**Kick-off: overhead manipulator for car axles**

A car plant wants one operator to lift front and rear axles off a carrier, turn them and set them down at the next station of a running line. Others have asked for the same, so plan for 12 machines a year.

- **Load:** 350 kg. Today's axles weigh 80 to 180 kg and come in two types. They rest from beneath on four seats within 900 x 400 mm, whose heights differ by up to 170 mm. The centre of mass lies midway between the front and rear seats, 125 to 200 mm from the seats at one end.
- **Movement:** cover 3.5 m across and 7 m along the hall, except around the control post. Lift 1.0 m, turn 300 degrees. Travel and lift at 0.4 m/s.
- **Operator:** hand force up to 200 N. A turned axle must hold its angle against 150 N at any grip. One stop button must stay within 2.1 m of the floor at every lift height.
- **Safety:** if air or power fails, the axle neither drops nor comes loose. We test at 1.25 times the load.
- **Hall:** three parallel lines of steelwork, 1,025 and 4,925 mm apart, with clamps for M16 rods. The rods' upper ends are 5,180 mm above the floor. The whole machine may weigh 1,400 kg without its axle.
- **Supplies:** 400 V three-phase, 1.4 kW in normal running; air at 5 to 6 bar. Indoors, two shifts.
- **Upkeep:** the plant's fitters have ordinary tools. Bought wearing parts must be catalogue items.

We have turning and milling centres, a plate router, saws, laser and press brake, certified welders, a coating line and an assembly hall. Regular suppliers cast, forge, extrude, mould, grind, broach, harden and cut gears for us.

The designer's answer:

## What hangs and what has to move

I estimate 620 kg for everything that travels, so 970 kg with a full load. About 260 kg of that rises with the axle. The lift therefore holds (350 + 260) x 9.81 = 6.0 kN. Pushing 970 kg by hand at only 0.3 m/s² takes 290 N, above the 200 N limit, so both travels need drives.

## Main choices

| Choice | Option | At the brief's limits | Result |
|---|---|---|---|
| Runways | two, on the outer lines | 5,950 span, girders sag about 13 mm | rejected |
| | three | 4,925 span, 7.4 mm | chosen |
| Rails | steel IPE 160, similar stiffness | 42 m add about 270 kg: 1,320 kg, too near 1,400 for an estimate | rejected |
| | aluminium crane profile | 1,050 kg in all | chosen |
| Lift | rope hoist | an off-centre axle tilts | rejected |
| | electric column | 6.0 kN x 0.4 m/s = 2.4 kW, above the supply | rejected |
| | air cylinder in a guided column | uses the plant's air | chosen |
| Telescope | two stages | a second set of guides for travel nobody needs | rejected |
| | one stage | 1,180 mm fits | chosen |

## Rails under the hall steel

Runways and girders share one 100 x 220 profile with a second moment of about 23 million mm⁴. I put all 970 kg at mid-span, half on each girder: 4,760 x 4,925³ / (48 x 69,000 x 23.2 million) = 7.4 mm, at 28 MPa. Girders are 6,700 long without a joint. Runways are 9,530 long and joined at 6,000 under a hanger. Fishplates hold each joint, and pins in the running lips carry the wheels across.

The middle runway sets the headroom. From the collar's lower edge at 3,250 to the runway at 4,880 there are 1,630 mm. Collar, bar, stop and top plate use 419 mm and clearance 11 mm, which leaves 1,200 mm of travel, less 20 mm that the clearance still needs.

## A column that must not twist or fall

A 140 x 120 aluminium section carries two size 25 profile rails, which run in four ball blocks 260 mm apart in height. Accelerating the lifted 610 kg at 1 m/s², 2.7 m below the blocks, gives 1.65 kN m. The cylinder's pull, 145 mm behind the section's axis, adds 0.87 kN m, and the axle's centre, 60 mm off the swivel's axis, another 0.2 kN m. Together that is about 5.2 kN per block. Size 25 blocks are rated above 20 kN.

The cylinder stands behind the section and pulls directly. Bore 140 with a 32 rod gives 14,590 mm² x 0.5 N/mm² x 0.95 = 6.9 kN at 5 bar. Bore 125 would give 5.4 kN, less than the weight. Raising the full load slowly takes 4.3 bar. A floating coupling keeps side load off the rod. If the supply fails, a check valve traps the air; if the hose bursts, a valve at the cylinder closes. A spring-applied rod lock backs up both.

## Friction drives

Each drive is a 0.37 kW worm gearmotor giving 31 N m on a 125 mm wheel, about 490 N. Two move the bridge at about 1.0 m/s². One moves the carriage at 0.5 m/s² or better, since it moves less than 970 kg.

The spring is compressed by 14 mm at 68 N/mm. The rocker multiplies its 950 N by 245/125, to about 1,860 N at the wheel. In one direction the traction itself takes off about 420 N, and the drive's own weight up to 100 N, so the tyre needs a friction coefficient of about 0.37. That must be tested.

At 0.6 m/s the bridge holds 970 x 0.6² / 2 = 175 J, and each end buffer takes 200 J.

## Turning by hand, holding by brake

A hollow shaft turns in two 32013 taper bearings, back to back. A 250 N m tooth brake sits below them, and a hexagon spindle through the shaft holds its hub still. The farthest grip is 1.23 m out, so 150 N there makes 185 N m. The two hexagon fits leave about half a degree of play, or 9 mm at the handle, and up to twice that at the limits of their tolerances. These fits let the spindle be lifted out for service, but the buyer must still say whether an axle with that much play holds its angle.

## Four seats under an axle

Three hooks slide on short profile rails, and a J hook on its own rail makes the fourth seat. Each sliding hook has two blocks, with the load hanging between them. I estimate at most 1,720 N on the rear hook. Its 38 x 15 shank, weakened by two 4 mm sensor holes, then sees 1,720 x 75 / 3,290 = 39 MPa in bending, plus 4 MPa in tension.

Bore 40 cylinders move the three sliding hooks. End-position locks latch all four when closed. A pincer steadies the axle; a hold-down and a locating ram position it. These three have rod locks. The axle rests on acetal pads; the pincer's jaws and a cheek on the rear hook touch it with steel.

## Materials and making

Twelve machines a year do not justify moulds or press tools. Flat plates and welding jigs suit the volume.

| Pieces | Material | Process and what it asks |
|---|---|---|
| Runways, girders | 6063-T6 | extrusion, sawn and drilled; one section throughout |
| Sliding section | 6063-T6 | extrusion; rail seats milled afterwards |
| Carriage, column, gripper frame | S355 | sawn tube and laser-cut plate, MAG welded; hook-rail seats milled after welding |
| Brackets, hangers, trays | S235, galvanised sheet, 5052 | laser and press brake; bend radii by thickness |
| Collar plates | 6061-T6 | milled; clearance holes let the sides follow the rails |
| Swivel housing, shaft | S355 | turned; shaft seats ground |
| Brake spindle | C45 | sawn hexagon bar, ground; the keyed hub end isn't in the model yet |
| Pads, shoes | acetal | milled or turned |
| Ram bush, jaw spacers | phosphor bronze | milled; turned and reamed |

Trolleys, profile rails, cylinders, bearings, brake, gearmotors, valves, enclosures and controls are bought.

## Lines to a moving gripper

One energy chain runs beside the right runway and a second along the bridge. Both end at keyed plugs. A third follows the lift. A corrugated hose then loops round the swivel; about 950 mm hang free and the end of the turn needs 800. Only 24 V goes to the column box and gripper. A 13 litre reservoir on the carriage feeds the lift.

## Assembly and service

1. Weld in jigs, mill the seats, coat.
2. Hang and level the runways, run in the trolleys, fit the end stops.
3. Raise the bridge, then bolt on the carriage.
4. Close the collar round the guided section, then fit column and cylinder, and lay the chains.
5. Build gripper and swivel on the bench, and bolt them under the foot plate.
6. Connect hoses and leads, set pressures, test.

Grease nipples stand outside the collar, and lids open onto the front of the sliding section.

## Check against the brief

| Target | Verdict |
|---|---|
| 350 kg | met by the lift cylinder: 6.9 kN at 5 bar against 6.0 kN; the welds of column and gripper are still to be calculated |
| Test at 1.25 times load | to be tested: needs 6.8 kN, so use 6 bar |
| Axle seats | to be tested: four seats lie in the area, up to 162 mm apart in height; pads to be shimmed on sample axles |
| 3.5 x 7 m | met: 3.95 x 8.11 m, less the zone round the post |
| Lift 1.0 m | met: 1.18 m |
| Turn 300 degrees | met: 330 degrees |
| Travel 0.4 m/s | to be tested: rated at 0.6 and 0.5 m/s, if the tyres grip |
| Lift 0.4 m/s | open: designed for 0.5 m/s at 6 bar, slower at 5 bar with full load, where only 5 - 4.3 = 0.7 bar is left to drive the air; that speed must be worked out, and hose and valves enlarged if it is below 0.4 m/s, then tested |
| Hand force 200 N | to be tested: only turning is by hand, both travels are driven |
| Hold 150 N at any grip | to be checked: the brake holds 250 N m against 185, but the spindle's keyed end changes the play above |
| Stop button within 2.1 m | met: 1.87 m at the top |
| Air or power loss | locks and latches provided; the lift's rod lock must be ordered to hold at least the 6.8 kN of the test load; to be tested |
| Hall steelwork | met: M16 rods on all three lines, tops at 5,181 mm |
| 1,400 kg | estimated 1,050 kg; to be weighed |
| Two shifts | not shown: the life of guides, tyres, brake and lift seals must be worked out, for which the buyer must give the cycles per shift |
| 1.4 kW | missed if all three motors pull fully at once: ratings total 1.35 kW, losses come on top; at 75% motor efficiency 1.11 / 0.75 + 0.24 = 1.7 kW. The inverter must cap their joint draw, at the cost of gentler starts; to be tested |
| Catalogue wearing parts | missed in one: the brake's hub needs a 31.5 H7 hexagon made to order, so the spindle must get a keyed end that still lifts out of a catalogue hub, its key and play to be worked out at 250 N m; the lift cylinder's bore of 140 is a catalogue size, but outside ISO 15552 |
| Ordinary tools | missed at the swivel: its shaft nut needs a hook spanner, its bearings and seal a press; a ready-built spare swivel must come with the machine, to be changed with hexagon keys |

The clearance to watch is the 11 mm under the middle runway. The lift's end stops can give by up to 10 mm before the piston meets its cap, which in the worst case leaves 1 mm. The runways must be levelled before the full stroke is released. That is too little for a moving column: the cylinder's stroke must shrink by 20 mm, its rod stand out 20 mm further when drawn in, and the stops on the foot plate stand on 20 mm spacers, which leaves 1 + 20 = 21 mm at worst and 1,180 mm of travel. The model below still lacks this and the changes that the table asks for; this one, the rod lock's holding force and the keyed spindle must be in it before release.

design.py (build123d, millimetres) builds the pieces and their assembly, and ends with product, the parts list, where each made piece names the folder of its shop programs. Its other words: bodies: what moves as one, the first standing still; joins: how the copies of a body hold; joints: a tree, each at 0 in the pose drawn; stops: copies that meet at the end of a range; loops: pins that close a linkage; couples: gears, screws, belts and cables; springs: their two ends; cables: drawn only; order: each copy with the way it comes from, and how far; show: about six seconds of the product at work; stands: false if it is held, hung or bolted down; mounted: what a wall, door or bench holds; along: threaded on before the wire is fixed; carries: the load of its use; yearly: how many are made in a year; spec: the ratings, loads, sizes and flows of such a product; drives: what moves each axis; tools: tool points with their payload; tolerances: datums, sizes and fits that matter, by piece. Part 1 of 8:

FILE: design.py
"""Overhead telescopic manipulator for car axles: light crane, air lift, hand swivel and combination gripper."""

import math
from functools import cache, partial
from itertools import product as every

from build123d import *


BRIDGE_RANGE = (-4560, 3550)  # from buffer to buffer; the controller keeps the gripper out of a zone round the operator panel
CARRIAGE_RANGE = (-3400, 550)
LIFT_RANGE = (-270, 930)  # all that one stage gives under the middle runway
LIFT_BORE, LIFT_SPARE = 140, 10  # the rubber stops meet this far before the piston ends
LIFT_STROKE = LIFT_RANGE[1] - LIFT_RANGE[0] + 2 * LIFT_SPARE
SWIVEL_POSE, SWIVEL_GAP = 15, 15  # the handle stops this far to each side of +y
LEFT_STROKE, RIGHT_STROKE, REAR_STROKE, J_STROKE, PINCER_STROKE, RAM_STROKE, HOLD_STROKE = 60, 280, 60, 50, 25, 380, 125

# Threads, their clearance holes and the countersinks of ISO 10642
PITCH = {4: 0.7, 5: 0.8, 6: 1, 8: 1.25, 10: 1.5, 12: 1.75, 16: 2, 20: 2.5}
CLEAR = {4: 4.5, 5: 5.5, 6: 6.6, 8: 9, 10: 11, 12: 13.5, 16: 17.5, 20: 22}
SUNK = 2.24
RIVET_HOLE = {4: 6.1, 5: 7.1, 6: 9.1, 8: 11.1}  # blind rivet nuts give thin walls a full thread
BEND_RADIUS = {1.5: 1.5, 2: 2, 3: 4, 4: 4, 5: 5, 6: 8, 8: 15}  # inside, by thickness

# Crane profile: trolleys run on the lips of the lower chamber, slot bars lie in the top slot
RAIL_W, RAIL_H, RAIL_LIP, RAIL_SLOT, SLOT_LIP = 100, 220, 10, 22, 7
RAIL_HALF = [(RAIL_SLOT / 2, RAIL_LIP), (RAIL_SLOT / 2, 0), (47, 0), (50, 3), (50, 15), (47, 15), (47, 21), (50, 21), (50, 204), (47, 204), (47, 210), (50, 210),
             (50, 217), (47, RAIL_H), (7, RAIL_H), (7, RAIL_H - SLOT_LIP), (16, RAIL_H - SLOT_LIP), (16, 196)]
RAIL_CHAMBER = [(47, 84), (47, 27), (44, 24), (44, RAIL_LIP)]
RAIL_VOID = [(4, 100), (8, 96), (8, 87), (47.5, 87), (47.5, 200), (44.5, 203), (44.5, 215.5), (20, 211.5), (20, 192), (8, 192), (8, 184), (4, 180)]  # the top wall thickens toward the slot
CAP_SCREWS, CAP_T = [(0, 92), (0, 188)], 4
BUFFER_D, BUFFER_L, BUFFER_Z, STOP_BLOCK, STOP_SPAN = 63, 63, 48, (60, 40), 2 * RAIL_CHAMBER[0][0] - 0.3
END_BOLT = 60  # from the right end of a girder
STOCK_L, SPLICE_HOLES, SPLICE_D, SPLICE_Z, SPLICE_T = 6000, (50, 150), 12.5, 140, 6  # the runways are spliced under a hanger; the bolts work as dowels
LIP_PINS, LIP_PIN_D, LIP_PIN_L, LIP_PIN_PLAY, LIP_PIN_DEPTH = [(y, RAIL_LIP / 2) for y in (-18, 18)], 5, 30, 0.2, 20  # they carry a wheel's load across a runway's joint
TROLLEY_HALF, TROLLEY_DROP, TROLLEY_EYE, EYE_D = 115, 90, 38, 12
SLOT_BAR_T, SHORT_PITCH, LONG_PITCH, WASHER_T = 12, 44, 150, 2.5

# Runways
RUNWAY_X, RUNWAY_Z = (1350, 325, -4600), 4880
RUNWAY_START, RUNWAY_L = -5250, 9530  # their near ends
HANGER_Y = (-4950, -2130, -480, RUNWAY_START + STOCK_L, 3920)  # the fourth holds the joint
HANGER_L, HANGER_W, HANGER_H, HANGER_T = 260, 90, 45, 6
HANGER_RODS, ROD_L, ROD_END = (-100, 100), 120, 45  # levelling rods, 20 up or down and 6 to each side
TROUGH_W, TROUGH_H, TROUGH_T, TROUGH_L, TROUGH_COUNT, TROUGH_OUT, TROUGH_RISE, TROUGH_START = 230, 90, 2, 1250, 7, 225, 40, -5050
INLET_AT, INLET_L, INLET_SCREWS = 130, 140, [(0, -60), (0, 60)]
ANCHOR_TROUGH, ANCHOR_AT, RUNWAY_CHAIN_L, RUNWAY_CHAIN_R = 3, 400, 4424, 75  # the chain's fixed end lies near the middle of the travel
CAM_L, CAM_T, CAM_LEAD = 540, 2, 250  # the middle of a cam lies this far before the end of the travel

# Bridge
GIRDER_Y, GIRDER_Z = (-420, 420), 4480
GIRDER_START, GIRDER_L = -5050, 6700  # each girder is one length, without a joint
GIRDER_TOP = GIRDER_Z + RAIL_H
TIE_T, HAT_T, HAT_W = 10, 8, 80
HAT_H = RUNWAY_Z - TROLLEY_DROP - GIRDER_TOP - TIE_T
STRAP_X, STRAP_W, STRAP_T, STRAP_GAP = (1180, 25, -2475, -4975), 78, 6, 8
TRAY_W, TRAY_H, TRAY_OUT, TRAY_Z, TRAY_T, TRAY_END = 120, 70, 180, 4243, 1.5, 20
TRAY_L, TRAY_COUNT, TRAY_SLOT_PITCH, TRAY_ANCHOR = 1250, 5, 250, 590
CARRIER_X, CARRIER_T, LIP_PITCH = 1350, 15, 70
SUPPLY_AT, SUPPLY_BOX, INVERTER_AT, INVERTER_BOX, BOX_PITCH = (-40, -48), ((-172, 18), 256, 165), (0, 744), ((-110, 106), 608, 175), 200  # their sides, length and height
SUPPLY_GLANDS = {"front": [(-148 + 35 * k, -28) for k in range(5)], "back": [(-110 + 40 * k, -65) for k in range(3)]}
INVERTER_PLUG_AT, INVERTER_PLUG_L, INVERTER_PLUG_SCREWS = (15, -42), 55, (-56, 56)
STAY_X, STAY_Y, STAY_T, STAY_H, STAY_SCREWS = 1178, 484, 4, 185, [(50, -60), (50, -150)]
VESSEL_AT, VESSEL_D, VESSEL_H, VESSEL_PITCH = (70, -471), 165, 140, 90
HOLDER_T, HOLDER_W, HOLDER_D, HOLDER_H, HOLDER_SCREWS = 3, 176, 180, 212, [(-50, -26), (50, -26)]
DRIVER_X, DRIVER_H, DRIVER_PLUGS = 920, 326, (-35, 200)

# Friction drive, about its wheel: it runs along x, the gearmotor lies toward +y
WHEEL_D, WHEEL_W, WHEEL_SHAFT, TYRE_SET = 125, 60, 20, 0.5
DRIVE_FLOOR, DRIVE_T, ROCKER_Y, ROCKER_PLAY = -108, 8, 43, 1
DRIVE_HALF = ROCKER_Y + 2 * DRIVE_T + ROCKER_PLAY
ROCKER_PIVOT, ROCKER_BORE, SPRING_AT, SPRING_TOP = (-125, -45), 16.1, (120, 0), -18
DRIVE_SCREWS = list(every((-125, 50), (-22, 22)))
SWITCH_SCREWS, SWITCH_TOP = [(-135, 25), (-115, 25)], 57
MOTOR_SCREWS = list(every((-30, 30), (-30, 30)))
SPRING_D, SPRING_WIRE, SPRING_COILS, SPRING_FREE = 36, 6, 7, 96
SPRING_L = SPRING_TOP - DRIVE_FLOOR - DRIVE_T

# Carriage
BEAM, BEAM_WALL, BEAM_HALF = 80, 5, 460
SIDE_X, CROSS_Y = (-410, 310), (-215, 280)
BEAM_TOP = GIRDER_Z - TROLLEY_DROP
BEAM_Z = BEAM_TOP - BEAM
EAR_T, EAR_EYE, HEAD_T, FLANGE_T, HEAD_W, SHELF_T = 12, -58, 15, 15, 400, 10
HEAD_BOLTS = list(every((-165, 165), (-150, -30, 90, 210)))
SLEEVE_D, SLEEVE_L = 30, BEAM - 2 * BEAM_WALL - 0.6
TANK_X, TANK_Z, TANK_D, TANK_FEET, TANK_SHELF, BRACKET_T = 440, 4162, 180, (-290, 150), 3995, 5
TANK_ENDS, TANK_CONE, TANK_BOSS, BAND_W = (-320, 180), 36, 20, 26
ARM_SCREWS, PLUG_Y, PLUG_AT = [(-375, 40), (-325, 40)], -680, (410, 4305)
PLUG_SCREWS, BLOCK_SCREWS = [(-20, -60), (-20, 35)], [(-26, 0), (26, 0)]
PLUG_ROW, PLUG_OUT, PLUG_BAR, PLUG_DEPTH, SOCKET_L, PLUG_L = (-39, -13, 13, 39), 28, 24, 44, 16, 108
CHAIN_W, CHAIN_H, CHAIN_PITCH, CHAIN_LUG_SCREWS = 75, 50, 56, [(-48, 62), (-68, 44)]
LINK_T, LINK_PIN, END_LINK = 4, 16, 68
CHAIN_END_L, CHAIN_END_SCREWS, CHAIN_END_EAR, CHAIN_FOOT, CHAIN_FOOT_SCREWS = 70, (-45, 45), 20, 42, [(-10, -12), (10, -12)]
CHAIN_PATH = [(350, 4396), (230, 4360), (-760, 4360), (-1500, 4425), (-2400, 4610), (-2900, 4670), (-3300, 4670), (-3300, 4275), (-2900, 4275)]  # the loop
CHAIN_RADII = (300, 5000, 5000, 4000, 2000, 195, 195)
JUNCTION_X, JUNCTION_LUGS, FILTER_X, FILTER_SCREWS, FILTER_AT = 10, (-122, 122), 200, (-15, 15), (-52, -45)

# Column and collar; the lift cylinder stands inside, behind the sliding section
COLUMN_W, COLUMN_D, COLUMN_WALL, COLUMN_Y = 250, 350, 5, 60
COLUMN_TOP, COLUMN_FRONT = BEAM_Z - HEAD_T - FLANGE_T, COLUMN_Y - COLUMN_D / 2
COLLAR_TOP, COLLAR_Z, COLLAR_HALF, COLLAR_IN, COLLAR_T, FLOOR_T = 3620, 3250, 130, 82, 15, 20
COLLAR_H = COLLAR_TOP - COLLAR_Z - FLOOR_T
COLLAR_D = COLUMN_D + 2 * (COLLAR_HALF - COLUMN_W / 2)
SIDE_SCREWS_X, SIDE_SCREWS_Y, BAR_T = 100, (-55, 70, 160), 15
FACE_SCREWS_X, FRONT_SCREWS_H, BAND_SCREWS_H, REAR_SCREWS_H, FRONT_SEAM = 94, (28, 76), (215, 323), (28, 323), 188
HATCH_SCREWS, GUSSET_Y = [(-25, 90), (25, 90)], (-90, 150)
LID_T, UPPER_LID_SCREWS, LOWER_LID_SCREWS = 3, {8: [(-75, 257), (75, 257)], 6: [(-27, 213), (0, 213), (27, 213)]}, {8: [(-75, 22), (75, 22)], 6: [(0, 12)]}  # by thread
ADJUSTER_T, JACK_SCREWS, JACK_L = 10, (-22, 22), 70
BLOCK_H = (45, 305)
LIFT_Y, LIFT_LOCK = 145, 130
BOX_W, BOX_H, BOX_D, BOX_Z, BOX_T, DOOR_D = 500, 380, 220, 3895, 2, 28
BOX_SCREWS = list(every((-90, 90), (-150, 150)))
BACKPLATE_W, BACKPLATE_TOP, BACKPLATE_T = 440, 4268, 3
PANEL_T, VALVE_PLATE_T, COVER_T, LOCK_RISE, LOCK_D, LOCK_SEAT = 6, 5, 3, 65, 16, 9
BOX_STUD, DOOR_STUD = (120, 150), (-150, 100)  # for the earth leads

# Size 25 profile rail: 23 wide, M6 at 60; its block is 48 wide, 36 high, with M6 x 9 on 35 x 35
GUIDE_HALF = [(11.5, 0), (11.5, 7), (8.5, 10), (8.5, 13), (11.5, 16), (11.5, 20), (9.5, 22)]
GUIDE_PITCH, GUIDE_END, GUIDE_SEAT, GUIDE_H, GUIDE_THREAD, GUIDE_PLAY = 60, 20, 13, 36, 9, 0.03
GUIDE_SCREWS = list(every((-17.5, 17.5), (-17.5, 17.5)))
LIFT_RAIL_L, LIFT_RAIL_Z, SHORT_RAIL_L, RIGHT_RAIL_L, J_RAIL_L = 1600, 18, 280, 460, 160
RAIL_SEAT_W, RAIL_SEAT_DEPTH = 25, 1  # the hooks' rails lie in seats that are milled after welding

# Sliding section and its foot
SECTION_W, SECTION_D, SECTION_Z = 140, 120, 2292
SEAT_X = COLLAR_IN - GUIDE_H
SEAT_DEPTH, SEAT_Y = 2, (-GUIDE_HALF[0][0], 14.5)  # the rails' seats are milled, and each rail lies against the front edge of its seat
SECTION_QUARTER = [(SEAT_X + SEAT_DEPTH, 28), (70, 28), (70, 57), (67, 60)]
SECTION_VOID = [(32, 26), (43, 34), (43, 54)]
SECTION_PORTS = list(every((-54, 54), (-44, 44)))
BUMPER_D, TOP_BUMPER, TOP_T, FOOT_T = 34, 22, 12, 15
SECTION_L = COLLAR_TOP + BAR_T + TOP_BUMPER - LIFT_RANGE[0] - SECTION_Z
FOOT_BUMPER = COLLAR_Z - LIFT_RANGE[1] - SECTION_Z
FOOT_BUMPERS, TOP_BUMPERS = list(every((-88, 88), (-28, 28))), list(every((-99, 99), (-28, 7, 42)))
STRIP_W, STRIP_T, STRIP_Z, STRIP_SHORT, STRIP_LONG = 100, 1.5, 80, 430, 1100
SHORT_STRIP_SCREWS, LONG_STRIP_SCREWS = (25, 310), (165, 450, 735, 1020)
COUPLING_SCREWS = [(-32, LIFT_Y + 10), (32, LIFT_Y + 10)]
CHAIN_GUIDE_AT, CHAIN_GUIDE_SCREWS, CHAIN_GUIDE_T, CHAIN_GUIDE_H, RISING_COUNT = (110, 260), (-36, -58), 5, 515, 9
HOSE_EYE, HOSE_BUSH = (30, 258), (35, 42)  # keeps the hose inside the circle that the cabinet sweeps
LOOP_R, LOOP_Y, LOOP_Z, MOVING_END_H, FIXED_END_H = 100, CHAIN_GUIDE_AT[1] + CHAIN_FOOT, 3600, 200, 80  # the lift's chain
FIXED_END_X = CHAIN_GUIDE_AT[0] - 2 * LOOP_R

# Swivel: two tapered roller bearings 32013, back to back
SWIVEL_TOP = SECTION_Z - FOOT_T
HOUSING_W, HOUSING_D, HOUSING_L, HOUSING_FLANGE, HOUSING_FLANGE_T = 130, 176, 136, 210, 12  # square, with turned corners
HOUSING_SCREW_SQUARE, HOUSING_BOLT_SQUARE, FLANGE_DOWELS = 96, 170, [(0, -85), (0, 85)]
BEARING_BORE, BEARING_D, BEARING_W, CUP_W, BEARING_GAP, SHOULDER_D = 65, 100, 23, 17.5, 60, 90  # ISO 355; the cups' wide faces lie on a shoulder between them
CUP_FIT, LOWER_FIT, UPPER_FIT = 0.03, 0.02, -0.02  # interference; the nut slides the upper cone to set the play
SEAL_D, SEAL_W, SEAT_H = 105, 10, 12
HOUSING_TOP = SWIVEL_TOP - HOUSING_FLANGE_T
SEAT_Z = HOUSING_TOP - HOUSING_L + SEAT_H
BEARINGS_L = 2 * BEARING_W + BEARING_GAP
NECK_D, NECK_BORE, THREAD_L, NIPPLE_Z = 80, 40, 16, 65
TOOL_Z, TOOL_W, TOOL_R, TOOL_T, TOOL_PCD, SPIGOT_D, SPIGOT_L = 2020, 175, 15, 15, 140, 100, 14  # square tool flange: eight M12 on 140, spigot 100
NECK_L, DOWEL_D, DOWEL_L, DOWEL_AT = SEAT_Z - TOOL_Z, 10, 30, (-TOOL_PCD / 2, 0)
STOP_R, STOP_D, STOP_H, TONGUE_T, TONGUE_Z = 74, 20, 36, 20, 2052
TONGUE_PIVOT, PIVOT_D, PIVOT_L, PIVOT_SEAT, PIVOT_THREAD = (0, 50), 16, 25, 4, 18  # the tongue's shoulder screw is let into the housing
SWIVEL_BUFFER, SWIVEL_BUFFERS = 28, [(x, (HOUSING_W + BUMPER_D) / 2 + 1) for x in (-48, 48)]  # under the flange, behind the housing
BRAKE_D, BRAKE_H, BRAKE_PCD, HUB_D, HUB_FLOOR, SPINDLE = 104, 44, 76, 46, 10, 31.5  # the brake stands in the cage; a hexagon through the shaft holds its hub still
SPINDLE_PLAY = 0.04  # its flats are ground to f7, for the broached H7 hexagons of hub and flange

# Cylinders by bore: square, screw square, screw, rod, rod thread, its pitch and length, rod stand-out, body, boss, boss length
# Up to 63 they follow ISO 15552; 140 is the catalogue size between its 125 and 160
CYLINDERS = {40: (54, 38, 6, 16, 12, 1.25, 24, 30, 105, 35, 20), 50: (65, 46.5, 8, 20, 16, 1.5, 32, 37, 106, 40, 28),
             63: (75, 56.5, 8, 20, 16, 1.5, 32, 37, 121, 45, 28), 140: (157, 128, 12, 32, 27, 2, 54, 65, 160, 71, 43)}
PORTS, PORT_PITCH = {40: (13.16, 10), 50: (13.16, 10), 63: (16.66, 11), 140: (20.96, 14)}, 1.814  # ISO 228 G1/4, G3/8 and G1/2, with their depth; the pitch of G1/2
RAM_LOCK, HOLD_LOCK, PINCER_LOCK, LOCK_PORT = 110, 99, 98, (9.73, 9)  # rod locks clamp by a spring, and open by air at a G1/8 port

# Gripper, in its own frame: u along the handle beam, v away from the viewer, h above the base plate
GRIP_Z, BASE_T, WEB_T, HOOK_T = 1302, 10, 5, 15
POST, POST_WALL, POST_L, CAGE_T, CHEEK_U = 100, 4, 633, 15, 54
CAGE_TOP = TOOL_Z - GRIP_Z
CHEEK_H = CAGE_TOP - 2 * CAGE_T - POST_L
HANDLE, HANDLE_WALL, HANDLE_H, HANDLE_KNEE, HANDLE_U, HANDLE_END = 80, 3, 453, 786, 1040, -239
HANDLE_DROP = HANDLE_H - (HANDLE_U - HANDLE_KNEE)
CLIP_RISE, CLIP_SCREW, BEAM_CLIPS, SLANT_CLIPS, UPRIGHT_CLIPS = 12, 17, (660,), (110, 230), (100, 370)
STAND, STAND_WALL, STAND_U, STAND_RAILS, STRUT_H, STRUT_ANGLE = 30, 3, 320, (548, 983), 550, 48
CABINET_W, CABINET_H, CABINET_D, CABINET_MID, CABINET_SCREW_V = 600, 500, 265, 772, 250
CABINET_GLANDS, SPARE_GLAND, HANDLE_GLAND = [(-25, 125), (-115, 115)], (-118, 58), (-120, 200)  # from the middle, and from the back
GLAND_D, HOSE_GLAND_D, SMALL_GLAND_D, GLAND_L = 40, 25, 20, 26
BASE_OUTLINE = [(-250, -250, 6), (885, -250, 10), (885, -140, 10), (420, -140, 30), (420, 62, 6), (80, 62, 30), (80, 182, 30), (290, 182, 10), (290, 250, 10), (-250, 250, 6),
                (-250, 140, 10), (-130, 120, 20), (-130, -120, 20), (-250, -140, 10)]
BASE_WINDOWS = [((240, 0), 300, 64), ((335, -100), 120, 44), ((0, -100), 140, 44), ((-15, 105), 120, 60), ((250, -203), 280, 62), ((170, 216), 100, 32)]
RIB_U, RIB_H, FRAME_V, DECK_H, DECK_T = -100, 208, 245, 176, 6
MAIN_WEB = [(RIB_U, 0), (420, 0), (420, 135), (377, 141, 40), (240, RIB_H, 30), (RIB_U, RIB_H)]
MAIN_WINDOWS = [[(62, 140), (119, 140), (119, 194), (30, 194)], [(142, 137), (282, 137), (240, 190), (142, 190)], [(70, 20), (200, 20), (200, 116), (70, 116)], [(222, 20), (392, 20), (392, 116), (222, 116)]]
FRONT_WEB_V, FRONT_WEB = -150, [(-100, 0), (582, 0), (519, 120, 12), (-100, 120)]
FRONT_WINDOWS = [[(5, 55), (68, 55), (48, 102), (5, 102)], [(115, 55), (276, 55), (297, 105), (115, 105)], [(338, 80), (492, 80), (492, 105), (338, 105)], [(338, 12), (506, 12), (506, 67), (338, 67)]]
FRONT_HOLES = [(545, 34), (530, 15)]
ARM_ROOT = [(-250, 0), (RIB_U, 0), (RIB_U, 215, 5), (-385, 182)]
ARM = [(-490, 182), (-490, 100), (-395, 100), (-395, 78, 6), (-250, 78, 6), *ARM_ROOT]
REAR_ARM = [(-462, 182), (-462, 100), (-395, 100), (-395, 78, 6), (-320, 78, 6), (-320, -90, 8), (-280, -90, 12), (-254, -50, 12), (-254, 0, 3), *ARM_ROOT[1:]]
ARM_TAB_SLOTS = [(-292, 36), (-292, -34)]
JIG_HOLES = {"base": [(-180, 222), (700, -235)], "main": [(-60, 60), (406, 66)], "front": [(-60, 30), (318, 34)], "arm": [(-444, 141), (-124, 24)], "tower": [(534, 431), (595, -121)]}
ARM_WINDOWS = [((-415, 142), 16, 36), ((-358, 145), 40, 34), ((-274, 152), 18, 36), ((-235, 156), 22, 30), ((-184, 156), 14, 32), ((-134, 160), 22, 30)]
LEG, LEG_WALL, LEG_U, LEG_L, LEG_SLOTS, LEG_SCREW = 60, 3, -460, 490, (28, 98, 168, 238, 308), 20
LEG_V, RAM_U, TIE_U = FRAME_V - LEG / 2, -432, -448
LEG_END = DECK_H - LEG_L
MAST_D, MAST_AT, MAST_L, RAM_PLATE_T, RAM_PLATE_SCREWS, RAM_D, RAM_L = 20, (-398, -100), 390, 10, list(every((-26, 26), (-55, -88))), 40, 470
HOOK_V, ROD_V, SLIDER_T, LUG_T, BLOCK_PITCH = -175, -212, 12, 8, 86  # the rear hook runs as far behind the middle; each hook has two blocks
HOOK_RAIL_H = RAIL_SEAT_DEPTH - BASE_T
SLIDER_H = HOOK_RAIL_H - GUIDE_H - SLIDER_T
LUG_HALF, LUG_HEEL = 13, 25
LEFT_U, RIGHT_U, REAR_U, LUG_BACK, SHORT_RAIL_U, RIGHT_RAIL_U = -160, 835, -26, 20, -215, 420
LEFT_LUG_U, REAR_LUG_U = LEFT_U - LUG_BACK, REAR_U + LUG_BACK
FOOT_AXIS, FOOT_SHEET, FOOT_SCREW = 38, 4, (27, 17)
FORK_REACH, NUT_H = {12: 48, 16: 64}, {12: 6, 16: 8, 27: 13.5}  # ISO 8140 rod clevis, ISO 4035 lock nut
LEFT_HOOK = [(-36, 0), (-40, -270, 60), (-20, -326, 12), (50, -326, 3), (50, -302, 6), (-2, -302, 5), (-2, -150, 100), (16, -90, 60), (40, 0)]
LEFT_PAD, LEFT_PAD_SCREWS = [(-18, -330, 4), (60, -330, 6), (60, -280, 6), (30, -274), (-18, -274, 3)], [(2, -314), (32, -314)]
RIGHT_HOOK = [(-38, 0), (12, -200, 100), (12, -374, 5), (-62, -374, 6), (-62, -414, 4), (54, -414, 14), (54, 0)]
RIGHT_PAD, RIGHT_PAD_SCREWS = [(-80, -424, 18), (54, -424, 18), (54, -318, 3), (-80, -318, 4)], [(-35, -394), (33, -394)]
REAR_HOOK = [(-40, 0), (-20, -60, 60), (-20, -186, 5), (-66, -186, 6), (-66, -220, 4), (18, -220, 12), (18, -60, 60), (30, 0)]
REAR_PAD, REAR_PAD_SCREWS = [(-76, -228, 6), (18, -228, 6), (18, -176, 3), (-76, -176, 6)], [(-48, -204), (0, -204)]
J_HOOK, J_T = [(0, 52), (0, -140, 22), (-90, -140, 6), (-90, -170, 4), (50, -170, 50), (50, 52, 3)], 20
J_PAD, J_PAD_SCREWS = [(-100, -174, 10), (-42, -174, 3), (-42, -128, 3), (-100, -128, 5)], [(-78, -155), (-56, -155)]
J_U, J_BODY, J_YOKE_SCREWS, J_SCREWS = 620, (105, 49, 112), (-30, 30), (25, 80)
J_RAIL_U, J_RAIL_V, J_BLOCK, J_FLOAT = 610, 58, -71, 12  # the block lies over the seat; shoulder screws in wide holes take the cylinder's push only
PAD_FACE, CHEEK_T = 20, 8  # the axle lies on the pads between cheeks, two in front and one behind
PINCER_U, PINCER_TOP, PINCER_SHELF, PINCER_SHELF_T, PINCER_RIB_H, PINCER_HEAD_T, JAW_T = -258, 206, 108, 6, 50, 50, 8
PIVOT_BORE, SPACER_D = 12.1, 20
JAW_PIVOT, PINCER_SCREWS_U, PINCER_PAD_H, CHEEK_LAP, PINCER_STOP_T = (85, -152), (-12, 12), -210, 22, 15
# The toes close under a bar of 24 to 44 and press it into the vee
JAW = [(-16, 18, 14), (24, 16, 14), (30, -24, 4), (-4, -32, 8), (-4, -54, 8), (24, -70, 4), (26, -98, 14), (2, -126, 20), (-50, -126, 4), (-52, -113, 4), (-28, -102, 14), (-36, -62, 20), (-44, -36, 10),
       (-103, -42, 16), (-110, -8, 16)]
JAW_HOLES = [(2, -90), (-10, -110)]
TOWER_U = 420
TOWER = [(437, 450), (437, 385, 30), (396, 152, 8), (TOWER_U, 142, 4), (TOWER_U, -137), (724, -137), (724, 72, 30), (632, 385, 30), (632, 450)]
TOWER_WINDOWS = [[(457, 386), (612, 386), (612, 408), (457, 408)], [(432, 245), (490, 245), (497, 367), (453, 367)], [(505, 110), (590, 110), (575, 367), (517, 367)], [(603, 245), (652, 245), (617, 367), (595, 367)],
                 [(440, 110), (485, 110), (490, 225), (430, 225)], [(610, 110), (692, 110), (658, 225), (603, 225)], [(440, -115), (585, -115), (585, 90), (440, 90)], [(605, -115), (703, -115), (698, 90), (605, 90)]]
TOWER_END, TOWER_FOOT_T = -137, 10
STATION_H = TOWER_END - TOWER_FOOT_T
J_RAIL_H = STATION_H + RAIL_SEAT_DEPTH
PROP, PROP_WALL = (60, 40), 3
PROPS = {"inner": (370, 50, 350), "middle": (422, 0, 395), "outer": (482, -50, 440), "centre": (10, -225, 340)}  # u, v, length
SHOE_T, SHOE_SCREWS, SENSOR_SCREWS = 20, (14, 38), [(-8, -97), (6, -97)]
PROP_FITTINGS, FITTING_SCREWS = {"middle": -257, "outer": -37}, [(-14, 0), (14, 0)]  # a block and a hose plate, this far below the prop's top
TAB_H, TAB_T, TAB_PAD_T, TAB_SCREWS, HOSE_PLATE_T = -203, 6, 10, [(-76, 0), (-56, 0)], 3
HOLD_U, HOLD_SPACER = 578, 118
IO_V, IO_U, IO_SCREWS, IO_HALF, IO_SOCKETS = -105, 137, (-30, 30), 18, list(every((-22, 22), (-30, -75, -112)))
OUTLET_U, OUTLET_SCREWS, OUTLET_HALF, OUTLET_CAPS = 222, (-18, 18), 22, [(0, -37), (0, -108)]
VALVE_SCREWS, TERMINAL_SCREWS, REGULATOR_SCREWS = list(every((-25, 25), (305, 585))), list(every((-90, 64), (332, 543))), [(-195, 365), (-195, 535)]
VALVE_ROWS = [358 + 20 * k for k in range(9)]
CLAMP_AT, CLAMP_OUT, CLAMP_SCREWS = (-298, 452), 36, [(40, -12), (40, 12)]  # holds the swivel's hose loop behind the valve plate
VALVE_H, COVER_SCREWS = (293, 608), [(-310, 320), (-310, 580)]
COVER = [(-322, 0), (-295, 0), (-295, -60), (-240, -115), (-30, -115)]
HANDLE_CAP_T, BAR, BAR_HALF, BAR_SCREWS = 8, 30, 320, (-20, 20)
BAR_H, GRIP_V, GRIP_L = HANDLE_END - HANDLE_CAP_T - BAR / 2, 130, 195
POD_AT, POD_SCREWS = (1160, -74), [(-9, -36), (-9, 36)]
# The bow on the front grip, and what it carries, from the middle of the bar
BOW_T, BOW = 10, [(-42, -30, 12), (26, -34, 8), (32, -98, 6), (92, -98, 6), (80, 30, 10), (6, 30, 4), (22, 55, 40), (55, 74, 80), (98, 82, 6), (104, 70, 4), (162, 70, 6), (162, 114, 6), (100, 110, 100),
                  (40, 94, 120), (-5, 69, 80), (-40, 22, 30)]
GRIP_SCREWS, GRIP_LEAD, BUTTON_BOX_AT, BUTTON_BOX, STICK_AT, STICK_BASE, BOW_SCREWS = [(36, -16), (36, 16)], (60, 0), (62, -70), (64, 64, 55), (133, 92), (62, 52, 60), [(-16, 0), (16, 0)]
STICK_T, STICK_STOP = 50, (26, -150)
SOCKETS_AT, SOCKET_SCREWS = (-230, 86), (-75, 75)

# Operator panel on its floor post
STATION_AT, STATION_T, STATION_POST, STATION_WALL = (1762, 2420), 12, 100, 3
DESK_W, DESK_H, DESK_D, DESK_Z, DESK_FRONT = 660, 650, 210, 1310, -130
DESK_SCREWS, SCREEN_AT, SCREEN_W, SCREEN_H = list(every((-80, 80), (-55, 45))), (0, 442), 355, 255
BUTTON_H, BUTTON_START, BUTTON_PITCH, DESK_STOP_X = 168, -153, 44, -228
DESK_LOCK = (250, 342)
DESK_RAIL_Y, ISOLATOR_AT, SERVICE_Z, SERVICE_T = 67, (20, 300), 1050, 6

UP, DOWN, LEFT, RIGHT, FRONT, BACK = (0, 0, 1), (0, 0, -1), (-1, 0, 0), (1, 0, 0), (0, -1, 0), (0, 1, 0)
ON_BASE = (Align.CENTER, Align.CENTER, Align.MIN)
HANGING = (Align.CENTER, Align.CENTER, Align.MAX)


# Sketches and features that many pieces share

def outline(points, radius=0):
    """A closed outline through (x, y) or (x, y, corner radius)."""
    if sum(a[0] * b[1] - b[0] * a[1] for a, b in zip(points, [*points[1:], points[0]])) < 0:
        points = points[::-1]
    with BuildSketch() as sketch:
        Polygon(*[p[:2] for p in points], align=None)
        for x, y, r in ((*p, radius)[:3] for p in points):
            if r:
                fillet(sketch.vertices().sort_by_distance((x, y, 0))[0], r)
    return sketch.sketch


def both_sides(half):
    return [*half, *[(-p[0], *p[1:]) for p in half[::-1]]]


def all_round(quarter):
    return both_sides([*[(x, -y) for x, y in quarter[::-1]], *quarter])


def circle_of(diameter, count, start=0):
    return [(diameter / 2 * math.cos(a), diameter / 2 * math.sin(a)) for a in (math.radians(start + 360 * k / count) for k in range(count))]


def square_of(side, x=0, y=0):
    return list(every((x - side / 2, x + side / 2), (y - side / 2, y + side / 2)))


def folded(points, t):
    """The section of a bent sheet: one face follows the points, and the metal lies to their left."""
    ways = [(Vector(b) - Vector(a)).normalized() for a, b in zip(points, points[1:])]
    near, far = [], []
    for point, before, after in zip(points, [ways[0], *ways], [*ways, ways[-1]]):
        turn, r = before.cross(after).Z, BEND_RADIUS[t]
        other = Vector(point) + Vector(-before.Y - after.Y, before.X + after.X) * (t / (1 + before.dot(after)))
        near.append((*point, 0 if abs(turn) < 1e-9 else r + t * (turn > 0)))
        far.append((other.X, other.Y, 0 if abs(turn) < 1e-9 else r + t * (turn < 0)))
    return outline(near + far[::-1])


def hollow_section(w, h, wall):
    """EN 10219 tube, with a corner radius of twice the wall."""
    with BuildSketch() as sketch:
        RectangleRounded(w, h, 2 * wall)
        RectangleRounded(w - 2 * wall, h - 2 * wall, wall, mode=Mode.SUBTRACT)
    return sketch.sketch


def pierce(d, points):
    with Locations(*points):
        Circle(d / 2, mode=Mode.SUBTRACT)


def window(at, w, h, r):
    with Locations(at):
        RectangleRounded(w, h, r, mode=Mode.SUBTRACT)


def slots(length, width, points, angle=0):
    with Locations(*points):
        SlotOverall(length, width, rotation=angle, mode=Mode.SUBTRACT)


def peg(d, length, points, way, mode=Mode.ADD):
    with Locations(*[Plane(p, z_dir=way) for p in points]):
        Cylinder(d / 2, length, align=ON_BASE, mode=mode)


def hole(d, depth, points, way=DOWN):
    peg(d, depth, points, way, Mode.SUBTRACT)


def sunk_hole(thread, depth, points, way=DOWN):
    hole(CLEAR[thread], depth, points, way)
    with Locations(*[Plane(p, z_dir=way) for p in points]):
        Cone(SUNK * thread / 2, thread / 2, (SUNK - 1) * thread / 2, align=ON_BASE, mode=Mode.SUBTRACT)


def block(x, y, z, mode=Mode.ADD):
    """A box between two values on each axis."""
    with Locations((min(x), min(y), min(z))):
        Box(*(abs(b - a) for a, b in (x, y, z)), align=Align.MIN, mode=mode)


def turned(profile):
    """A half section (radius, z), ready to revolve about z."""
    return Plane.XZ * outline(profile)


def at_z(points, z):
    return [(x, y, z) for x, y in points]


def at_y(points, y):
    return [(x, y, z) for x, z in points]


def at_x(points, x):
    return [(x, y, z) for y, z in points]


# Standard parts

@cache
def make_screw(head, d, length):
    """ISO 4762 cap, ISO 4017 hex, ISO 7380 button or ISO 10642 sunk screw."""
    with BuildPart() as screw:
        Cylinder(d / 2, length, align=HANGING)
        if head == "hex":
            flats, top = {8: (13, 5.3), 10: (16, 6.4), 12: (18, 7.5), 16: (24, 10), 20: (30, 12.5)}[d]
            with BuildSketch():
                RegularPolygon(flats / 2, 6, major_radius=False)
            extrude(amount=top)
            return screw.part
        if head == "cap":
            top = d
            Cylinder({4: 7, 5: 8.5, 6: 10, 8: 13, 10: 16, 12: 18}[d] / 2, top, align=ON_BASE)
        elif head == "button":
            top, rim = 0.55 * d, {4: 7.6, 5: 9.5, 6: 10.5, 8: 14}[d] / 2
            revolve(turned([(0, 0), (rim, 0), (rim, 0.15 * top), (0.85 * rim, 0.5 * top), (0.45 * rim, top), (0, top)]), Axis.Z)
        else:
            top = 0
            Cone(d / 2, SUNK * d / 2, (SUNK - 1) * d / 2, align=HANGING)
        with BuildSketch(Plane.XY.offset(top)):
            RegularPolygon(d * (0.4 if head == "cap" else 0.3), 6, major_radius=False)
        extrude(amount=-d * (0.55 if head == "cap" else 0.35), mode=Mode.SUBTRACT)
    return screw.part


@cache
def make_nut(d, height, collar=0):
    with BuildPart() as nut:
        with BuildSketch():
            RegularPolygon({6: 5, 8: 6.5, 10: 8, 12: 9, 16: 12, 27: 20.5}[d], 6, major_radius=False)
        extrude(amount=height)
        if collar:
            Cylinder(0.7 * d, height + collar, align=ON_BASE)
        hole(d, height + collar, [(0, 0, 0)], UP)
    return nut.part


@cache
def make_ring(bore, d, height):
    with BuildPart() as ring:
        with BuildSketch():
            Circle(d / 2)
            pierce(bore, [(0, 0)])
        extrude(amount=height)
    return ring.part


@cache
def make_e_clip(groove, d, t):
    with BuildPart() as clip:
        with BuildSketch():
            Circle(d / 2)
            pierce(groove, [(0, 0)])
            with Locations((d / 2, 0)):
                Rectangle(d, 0.84 * groove, mode=Mode.SUBTRACT)
        extrude(amount=t)
    return clip.part


@cache
def make_bumper(d, height, thread=8, length=10):
    """A stop on a stud."""
    with BuildPart() as bumper:
        Cylinder(d / 2, height, align=ON_BASE)
        fillet(bumper.edges().sort_by(Axis.Z)[-1], 2)
        Cylinder(thread / 2, length, align=HANGING)
    return bumper.part


@cache
def make_rivet_nut(d, wall):  # as set, and flush at z = 0; its thin head is left out
    r, start, end = RIVET_HOLE[d] / 2, -wall - 1, -wall - 1 - 1.4 * d
    with BuildPart() as nut:
        revolve(turned([(r - 0.7, 0), (r, 0), (r, -wall), (r + 2, -wall), (r + 2, start), (r, start), (r, end), (d / 2, end), (d / 2, start), (r - 0.7, start)]), Axis.Z)
    return nut.part


@cache
def make_tube_plug(size, wall):  # its ribs are drawn as one face, as they lie in the tube
    with BuildPart() as plug:
        with BuildSketch():
            RectangleRounded(size, size, 2 * wall)
        extrude(amount=3)
        extrude(hollow_section(size - 2 * wall + 0.08, size - 2 * wall + 0.08, wall * 0.6), amount=-12)
    return plug.part


# Runways and bridge

def rail_section():
    lower = both_sides([*RAIL_CHAMBER, *RAIL_HALF])
    return lower, both_sides(RAIL_VOID)


def buffer_places(trolleys, travel, start):
    """Where the end stops stand along a rail that begins at start."""
    reach = TROLLEY_HALF + BUFFER_L + STOP_BLOCK[0] / 2
    return [min(trolleys) + travel[0] - reach - start, max(trolleys) + travel[1] + reach - start]


RUNWAY_BUFFERS = buffer_places(GIRDER_Y, BRIDGE_RANGE, RUNWAY_START)
GIRDER_BUFFERS = buffer_places(SIDE_X, CARRIAGE_RANGE, GIRDER_START)


def crane_rail(length, bolts, pin_hole=None):
    """Capped at x = 0; its other end is spliced if it has pin holes, or else capped too. The bolts cross its lower chamber."""
    skin, void = rail_section()
    with BuildPart() as rail:
        with BuildSketch(Plane.YZ):
            add(outline(skin))
            add(outline(void), mode=Mode.SUBTRACT)
        extrude(amount=length)
        hole(CLEAR[12], RAIL_W, [(x, -RAIL_W / 2, BUFFER_Z) for x in bolts], BACK)
        if pin_hole:
            hole(SPLICE_D, RAIL_W, [(length - x, -RAIL_W / 2, SPLICE_Z) for x in SPLICE_HOLES], BACK)
            hole(pin_hole, LIP_PIN_DEPTH, at_x(LIP_PINS, length), LEFT)
        else:
            hole(8, 22, at_x(CAP_SCREWS, length), LEFT)
        hole(8, 22, at_x(CAP_SCREWS, 0), RIGHT)
    return rail.part


@cache
def make_runway_rail():
    return crane_rail(STOCK_L, RUNWAY_BUFFERS[:1], LIP_PIN_D)


@cache
def make_runway_end():
    return crane_rail(RUNWAY_L - STOCK_L, [RUNWAY_L - RUNWAY_BUFFERS[1]], LIP_PIN_D + LIP_PIN_PLAY)


@cache
def make_bridge_girder():
    return crane_rail(GIRDER_L, [END_BOLT, *[GIRDER_L - x for x in GIRDER_BUFFERS]])


@cache
def make_lip_pin():
    with BuildPart() as pin:
        Cylinder(LIP_PIN_D / 2, LIP_PIN_L, align=ON_BASE)
        chamfer(pin.edges().filter_by(GeomType.CIRCLE), 0.5)
    return pin.part


SPLICE_BOLTS = [(side * x, 0) for side in (-1, 1) for x in SPLICE_HOLES]


@cache
def make_fishplate():
    with BuildPart() as plate:
        with BuildSketch():
            RectangleRounded(2 * SPLICE_HOLES[1] + 60, 80, 10)
            pierce(SPLICE_D, SPLICE_BOLTS)
        extrude(amount=SPLICE_T)
    return plate.part


@cache
def make_stop_block():
    """Fills the rail's chamber from wall to wall, along z; the buffer stands on its +x face."""
    with BuildPart() as stop:
        Box(*STOP_BLOCK, STOP_SPAN)
        hole(CLEAR[12], STOP_SPAN, [(0, 0, STOP_SPAN / 2)])
        hole(10, 20, [(STOP_BLOCK[0] / 2, 0, 0)], LEFT)
    return stop.part


@cache
def make_rail_cap():
    with BuildPart() as cap:
        with BuildSketch():
            with Locations((0, RAIL_H / 2)):
                RectangleRounded(RAIL_W + 4, RAIL_H + 4, 6)
            pierce(CLEAR[8], CAP_SCREWS)
        extrude(amount=CAP_T)
    return cap.part


def nut_bar(pitch, width, inner=()):
    with BuildPart() as bar:
        with BuildSketch():
            RectangleRounded(pitch + 40, width, 3)
            pierce(12, [(side * p / 2, 0) for p in (pitch, *inner) for side in (-1, 1)])
        extrude(amount=SLOT_BAR_T)
    return bar.part


@cache
def make_short_slot_bar():
    return nut_bar(SHORT_PITCH, 30)


@cache
def make_long_slot_bar():
    return nut_bar(LONG_PITCH, 30)


@cache
def make_joint_bar():
    """Lies across a runway's joint, and holds each rail end by two screws."""
    return nut_bar(LONG_PITCH, 30, [SHORT_PITCH])


@cache
def make_lip_plate():
    return nut_bar(LIP_PITCH, 76)


@cache
def make_runway_hanger():
    """A channel across the rail, open upward."""
    half = HANGER_W / 2
    with BuildPart() as hanger:
        extrude(Plane.XZ * folded([(-half, HANGER_H), (-half, 0), (half, 0), (half, HANGER_H)], HANGER_T), amount=HANGER_L / 2, both=True)
        hole(CLEAR[12], HANGER_T, [(x, 0, 0) for x in (-SHORT_PITCH / 2, SHORT_PITCH / 2)], UP)
        with BuildSketch():
            with Locations(*[(0, y) for y in HANGER_RODS]):
                SlotOverall(28, CLEAR[16], rotation=90)
        extrude(amount=HANGER_T, mode=Mode.SUBTRACT)
    return hanger.part


@cache
def make_levelling_rod():  # it hangs in a clamp on the hall's steelwork
    with BuildPart() as rod:
        Cylinder(8, ROD_L, align=HANGING)
    return rod.part


@cache
def make_travel_cam():
    """Hangs from the top of a rail, down its -y side; the travel switch passes under its long foot."""
    side, low = -RAIL_W / 2 - 2, -RAIL_H
    with BuildPart() as cam:
        extrude(Plane.YZ * folded([(side, low + 20), (side, 0), (35, 0)], CAM_T), amount=STRAP_W / 2, both=True)
        extrude(Plane.YZ * folded([(side - 42, low), (side, low), (side, low + 30)], CAM_T), amount=CAM_L / 2, both=True)
        hole(CLEAR[12], CAM_T, [(x, 0, 0) for x in (-SHORT_PITCH / 2, SHORT_PITCH / 2)], UP)
    return cam.part


def strap(drop, out, width, holes):
    """Hangs from the top of a rail, down its -y side, and reaches out under a tray."""
    side = -RAIL_W / 2 - STRAP_GAP
    with BuildPart() as part:
        extrude(Plane.YZ * folded([(-out - width / 2 + 5, -drop - STRAP_T), (side, -drop - STRAP_T), (side, 0), (35, 0)], STRAP_T), amount=STRAP_W / 2, both=True)
        hole(CLEAR[12], STRAP_T, [(x, 0, 0) for x in (-SHORT_PITCH / 2, SHORT_PITCH / 2)], UP)
        hole(6, STRAP_T, [(x, -out + y, -drop) for x in (-TRAY_END, TRAY_END) for y in holes])
    return part.part


@cache
def make_tray_strap():
    with BuildPart() as part:
        add(strap(GIRDER_TOP - TRAY_Z, TRAY_OUT, TRAY_W, (-25, 25)))
        hole(CLEAR[12], STRAP_T, [(x, -RAIL_W / 2 - STRAP_GAP, -40) for x in (-SHORT_PITCH / 2, SHORT_PITCH / 2)], FRONT)
    return part.part


@cache
def make_trough_strap():
    return strap(RAIL_H - TROUGH_RISE, TROUGH_OUT, TROUGH_W, (-25, 25))


def tray(length, width, height, t, screws, slotted):
    with BuildPart() as part:
        extrude(Plane.YZ * folded([(-width / 2, height), (-width / 2, 0), (width / 2, 0), (width / 2, height)], t), amount=length)
        hole(CLEAR[6], t, [(x, y, 0) for x in screws for y in (-25, 25)], UP)
        if slotted:
            places = [TRAY_SLOT_PITCH * (k + 0.5) for k in range(length // TRAY_SLOT_PITCH)]
            with BuildSketch(Plane.XZ):
                with Locations(*[(x, 24) for x in places[1:] if x < length - 100]):
                    SlotOverall(70, 12)
                with Locations(*[(x + TRAY_SLOT_PITCH / 2, 38) for x in places[:-1]]):
                    Circle(4.5)
                with Locations((95, 32), (length - 45, 32)):
                    SlotOverall(34, 11, rotation=90)
            extrude(amount=width, both=True, mode=Mode.SUBTRACT)
    return part.part


LAST_TRAY_SCREWS, TRAY_SCREWS = (TRAY_END, STRAP_X[0] - STRAP_X[1] - TRAY_END), (TRAY_END, TRAY_L - TRAY_END)


@cache
def make_chain_tray():
    with BuildPart() as part:
        add(tray(TRAY_L, TRAY_W, TRAY_H, TRAY_T, (*LAST_TRAY_SCREWS, TRAY_SCREWS[1]), True))
        hole(CLEAR[6], TRAY_T, [(TRAY_ANCHOR - CHAIN_END_EAR / 2, y, 0) for y in CHAIN_END_SCREWS], UP)
    return part.part


@cache
def make_tray_splice():
    with BuildPart() as plate:
        with BuildSketch():
            RectangleRounded(STRAP_W, 80, 6)
            pierce(6, list(every((-TRAY_END, TRAY_END), (-25, 25))))
        extrude(amount=STRAP_T)
    return plate.part


@cache
def make_chain_trough():
    with BuildPart() as trough:
        add(tray(TROUGH_L, TROUGH_W, TROUGH_H, TROUGH_T, (TRAY_END, TROUGH_L - TRAY_END), False))
        hole(CLEAR[6], TROUGH_T, [(INLET_AT + x, y, 0) for x, y in INLET_SCREWS] + [(ANCHOR_AT + CHAIN_END_EAR / 2, y, 0) for y in CHAIN_END_SCREWS], UP)
    return trough.part


@cache
def make_mains_inlet():
    """Lies in the trough; the hall's plugs come from -x, and the runway chain leaves toward +x."""
    with BuildPart() as inlet:
        block((-INLET_L / 2, INLET_L / 2), (-90, 90), (0, 80))
        fillet(inlet.edges().filter_by(Axis.Z), 6)
        for d, y in ((56, -52), (24, -4), (16, 26), (26, 62)):
            peg(d, 30, [(-INLET_L / 2, y, 44)], LEFT)
        hole(6, 14, at_z(INLET_SCREWS, 0), UP)
    return inlet.part


TROUGH_X, CHAIN_LOW = RUNWAY_X[0] - TROUGH_OUT, RUNWAY_Z + TROUGH_RISE + TROUGH_T + CHAIN_H / 2
DRIVER_FACE = -RAIL_W / 2 - STRAP_GAP
DRIVER_EYE = (TROUGH_X - DRIVER_X, DRIVER_FACE + 18, DRIVER_H + CHAIN_H / 2)
CHAIN_WAY = (CHAIN_W - 16, CHAIN_H - 12)

@cache
def make_chain_driver():
    """Stands on the front girder beside the trough, and carries the plugs; its arm reaches over the trough to the chain."""
    x, y, _ = DRIVER_EYE
    half, bend, (plugs_x, plugs_z), edge = STRAP_W / 2, STRAP_T + BEND_RADIUS[STRAP_T], DRIVER_PLUGS, DRIVER_FACE + 42
    with BuildPart() as driver:
        with BuildSketch(Plane.XZ.offset(-DRIVER_FACE)):
            add(outline([(-half, bend), (half, bend), (half, plugs_z, 30), (80, plugs_z + 60, 30), (80, DRIVER_H - bend), (25, DRIVER_H - bend), (25, plugs_z + 75, 20), (-15, plugs_z + 24, 20),
                         (plugs_x - 45, plugs_z + 24, 8), (plugs_x - 45, plugs_z - 20, 8), (-half, plugs_z - 50, 20)]))
            pierce(4, [(plugs_x + k, plugs_z) for k, _ in BLOCK_SCREWS])
        extrude(amount=-STRAP_T)
        extrude(Plane.YZ * folded([(DRIVER_FACE, bend + 10), (DRIVER_FACE, 0), (35, 0)], STRAP_T), amount=half, both=True)
        extrude(Plane.YZ.offset(25) * folded([(edge, DRIVER_H), (DRIVER_FACE, DRIVER_H), (DRIVER_FACE, DRIVER_H - bend - 10)], STRAP_T), amount=55, dir=RIGHT)
        block((80, x + 58), (DRIVER_FACE + bend + 2, edge), (DRIVER_H - STRAP_T, DRIVER_H))
        hole(CLEAR[12], STRAP_T, [(k, 0, 0) for k in (-SHORT_PITCH / 2, SHORT_PITCH / 2)], UP)
        hole(CLEAR[6], STRAP_T, [(x + k, y + CHAIN_END_EAR / 2, DRIVER_H) for k in CHAIN_END_SCREWS])
    return driver.part


END_HOLES = [(x, -CHAIN_H / 2, CHAIN_END_EAR / 2) for x in CHAIN_END_SCREWS]


@cache
def make_chain_link(outer):
    """Two cheeks and two crossbars, along z; the pins of an inner link turn in the eyes of the outer ones."""
    inside = CHAIN_WAY[0] / 2 + LINK_T * outer
    thick, eyes = LINK_T - 0.05 * (not outer), [(0, -CHAIN_PITCH / 2), (0, CHAIN_PITCH / 2)]
    with BuildPart() as link:
        with BuildSketch(Plane.YZ.offset(inside)):
            SlotCenterToCenter(CHAIN_PITCH, CHAIN_H, rotation=90)
            if outer:
                pierce(LINK_PIN + 0.4, eyes)
        extrude(amount=thick)
        if not outer:
            peg(LINK_PIN, 2 * LINK_T, at_x(eyes, inside), RIGHT)
        for side in (-1, 1):
            block((0, inside), (side * CHAIN_WAY[1] / 2, side * CHAIN_H / 2), (-8, 8))
        mirror(about=Plane.YZ)
    return link.part


@cache
def make_chain_end(fixed_by, linked=False):
    """The end link of an energy chain, which leaves along +z; it is screwed on by its floor or its side."""
    with BuildPart() as end:
        Box(CHAIN_W, CHAIN_H, CHAIN_END_L, align=ON_BASE)
        if fixed_by == "side":
            block((-CHAIN_FOOT, -CHAIN_WAY[0] / 2), (-18, 18), (-24, CHAIN_END_L))
            hole(CLEAR[6], CHAIN_FOOT, at_x(CHAIN_FOOT_SCREWS, 0), LEFT)
        else:
            Box(2 * CHAIN_END_SCREWS[1] + 14, CHAIN_H, CHAIN_END_EAR, align=ON_BASE)
            hole(6, 14, END_HOLES, BACK)
        Box(*CHAIN_WAY, CHAIN_END_L, align=ON_BASE, mode=Mode.SUBTRACT)
        if linked:
            with Locations((0, 0, END_LINK)):
                add(make_chain_link(True))
    return end.part


@cache
def make_trolley(guided):
    """Four wheels on the lips, two counter-rollers beneath, and an M20 boss with an eye. A guided one has side rollers in the slot; the other floats 4 to each side."""
    with BuildPart() as trolley:
        extrude(Plane.XZ * outline(both_sides([(30, -48, 8), (85, -30, 10), (TROLLEY_HALF, -4, 5), (TROLLEY_HALF, 70, 8)])), amount=9 if guided else 7, both=True)
        peg(44, TROLLEY_DROP - 25, [(0, 0, -TROLLEY_DROP)], UP)
        axles = [(x, RAIL_LIP + 33) for x in (-72, 72)]
        peg(16, 76, at_y(axles, -38), BACK)
        peg(66, 22, at_y(axles, -37) + at_y(axles, 15), BACK)
        if guided:
            peg(RAIL_SLOT - 0.2, RAIL_LIP - 2, [(x, 0, 1) for x in (-100, 100)], UP)
        peg(28, 76, [(x, -38, -14.1 if guided else -16) for x in (-60, 60)], BACK)
        hole(20, 36, [(0, 0, -TROLLEY_DROP)], UP)
        hole(EYE_D, 44, [(0, -22, -TROLLEY_EYE)], BACK)
    return trolley.part


@cache
def make_trolley_hat():
    with BuildPart() as hat:
        top = HAT_H - HAT_T
        extrude(Plane.XZ * folded([(-105, 0), (-40, 0), (-40, top), (40, top), (40, 0), (105, 0)], HAT_T), amount=HAT_W / 2, both=True)
        hole(CLEAR[12], HAT_T, [(x, 0, 0) for x in (-LONG_PITCH / 2, LONG_PITCH / 2)], UP)
        hole(CLEAR[20], HAT_T, [(0, 0, top)], UP)
        hole(EYE_D, 100, [(-50, 0, HAT_H / 2)], RIGHT)  # for the safety rope
    return hat.part


TIE_SCREWS = list(every((-LONG_PITCH / 2, LONG_PITCH / 2), GIRDER_Y))
HOLDER_HOLES = [(VESSEL_AT[0] + x, VESSEL_AT[1] + y) for x, y in HOLDER_SCREWS]
VESSEL_Y = -HOLDER_T - 4 - VESSEL_D / 2
VESSEL_SCREWS = [(x, VESSEL_Y) for x in (-VESSEL_PITCH / 2, VESSEL_PITCH / 2)]


SEAT_SCREWS = [(y, -x) for x, y in DRIVE_SCREWS]


def drive_seat():
    """Windows and holes of a plate that ties the girders and carries a drive."""
    window((0, -262), 150, 220, 25)
    window((0, 266), 150, 212, 25)
    pierce(CLEAR[12], TIE_SCREWS)
    pierce(CLEAR[8], SEAT_SCREWS)
    pierce(10, [(y, -x) for x, y in [SPRING_AT]])


@cache
def make_end_carriage():
    with BuildPart() as plate:
        with BuildSketch():
            add(outline([(-105, -470), (-5, -470), (-5, -516), (145, -516), (145, -470), (105, -430), (105, 470), (-105, 470)], 10))
            drive_seat()
            pierce(10, HOLDER_HOLES)
        extrude(amount=TIE_T)
    return plate.part


@cache
def make_end_tie():
    with BuildPart() as plate:
        with BuildSketch():
            RectangleRounded(210, 940, 10)
            drive_seat()
        extrude(amount=TIE_T)
    return plate.part


@cache
def make_hat_packer():
    with BuildPart() as plate:
        with BuildSketch():
            RectangleRounded(210, HAT_W, 10)
            pierce(CLEAR[12], [(-LONG_PITCH / 2, 0), (LONG_PITCH / 2, 0)])
        extrude(amount=TIE_T)
    return plate.part


CARRIER_SCREWS = list(every((-LIP_PITCH / 2, LIP_PITCH / 2), GIRDER_Y))
HUNG_SCREWS = [(x, y + k * BOX_PITCH / 2) for x, y in (SUPPLY_AT, INVERTER_AT) for k in (-1, 1)]


@cache
def make_box_carrier():
    with BuildPart() as plate:
        with BuildSketch():
            add(outline([(-60, -470), (60, -470), (60, 880), (-60, 880)], 10))
            pierce(CLEAR[12], CARRIER_SCREWS)
            pierce(CLEAR[10], HUNG_SCREWS)
        extrude(amount=CARRIER_T)
    return plate.part


def field_box(x, length, height):
    """A bought housing that hangs by two M10, with a lid on its right."""
    with BuildPart() as box:
        block(x, (-length / 2, length / 2), (-height, 0))
        fillet(box.edges().filter_by(Axis.X), 5)
        block((x[1] - 12, x[1] - 10), (-length, length), (-height - 1, -height + 2), Mode.SUBTRACT)
        block((x[1] - 12, x[1] - 10), (-length / 2 - 1, -length / 2 + 2), (-height, 0), Mode.SUBTRACT)
        hole(10, 18, [(0, k * BOX_PITCH / 2, 0) for k in (-1, 1)])
    return box.part
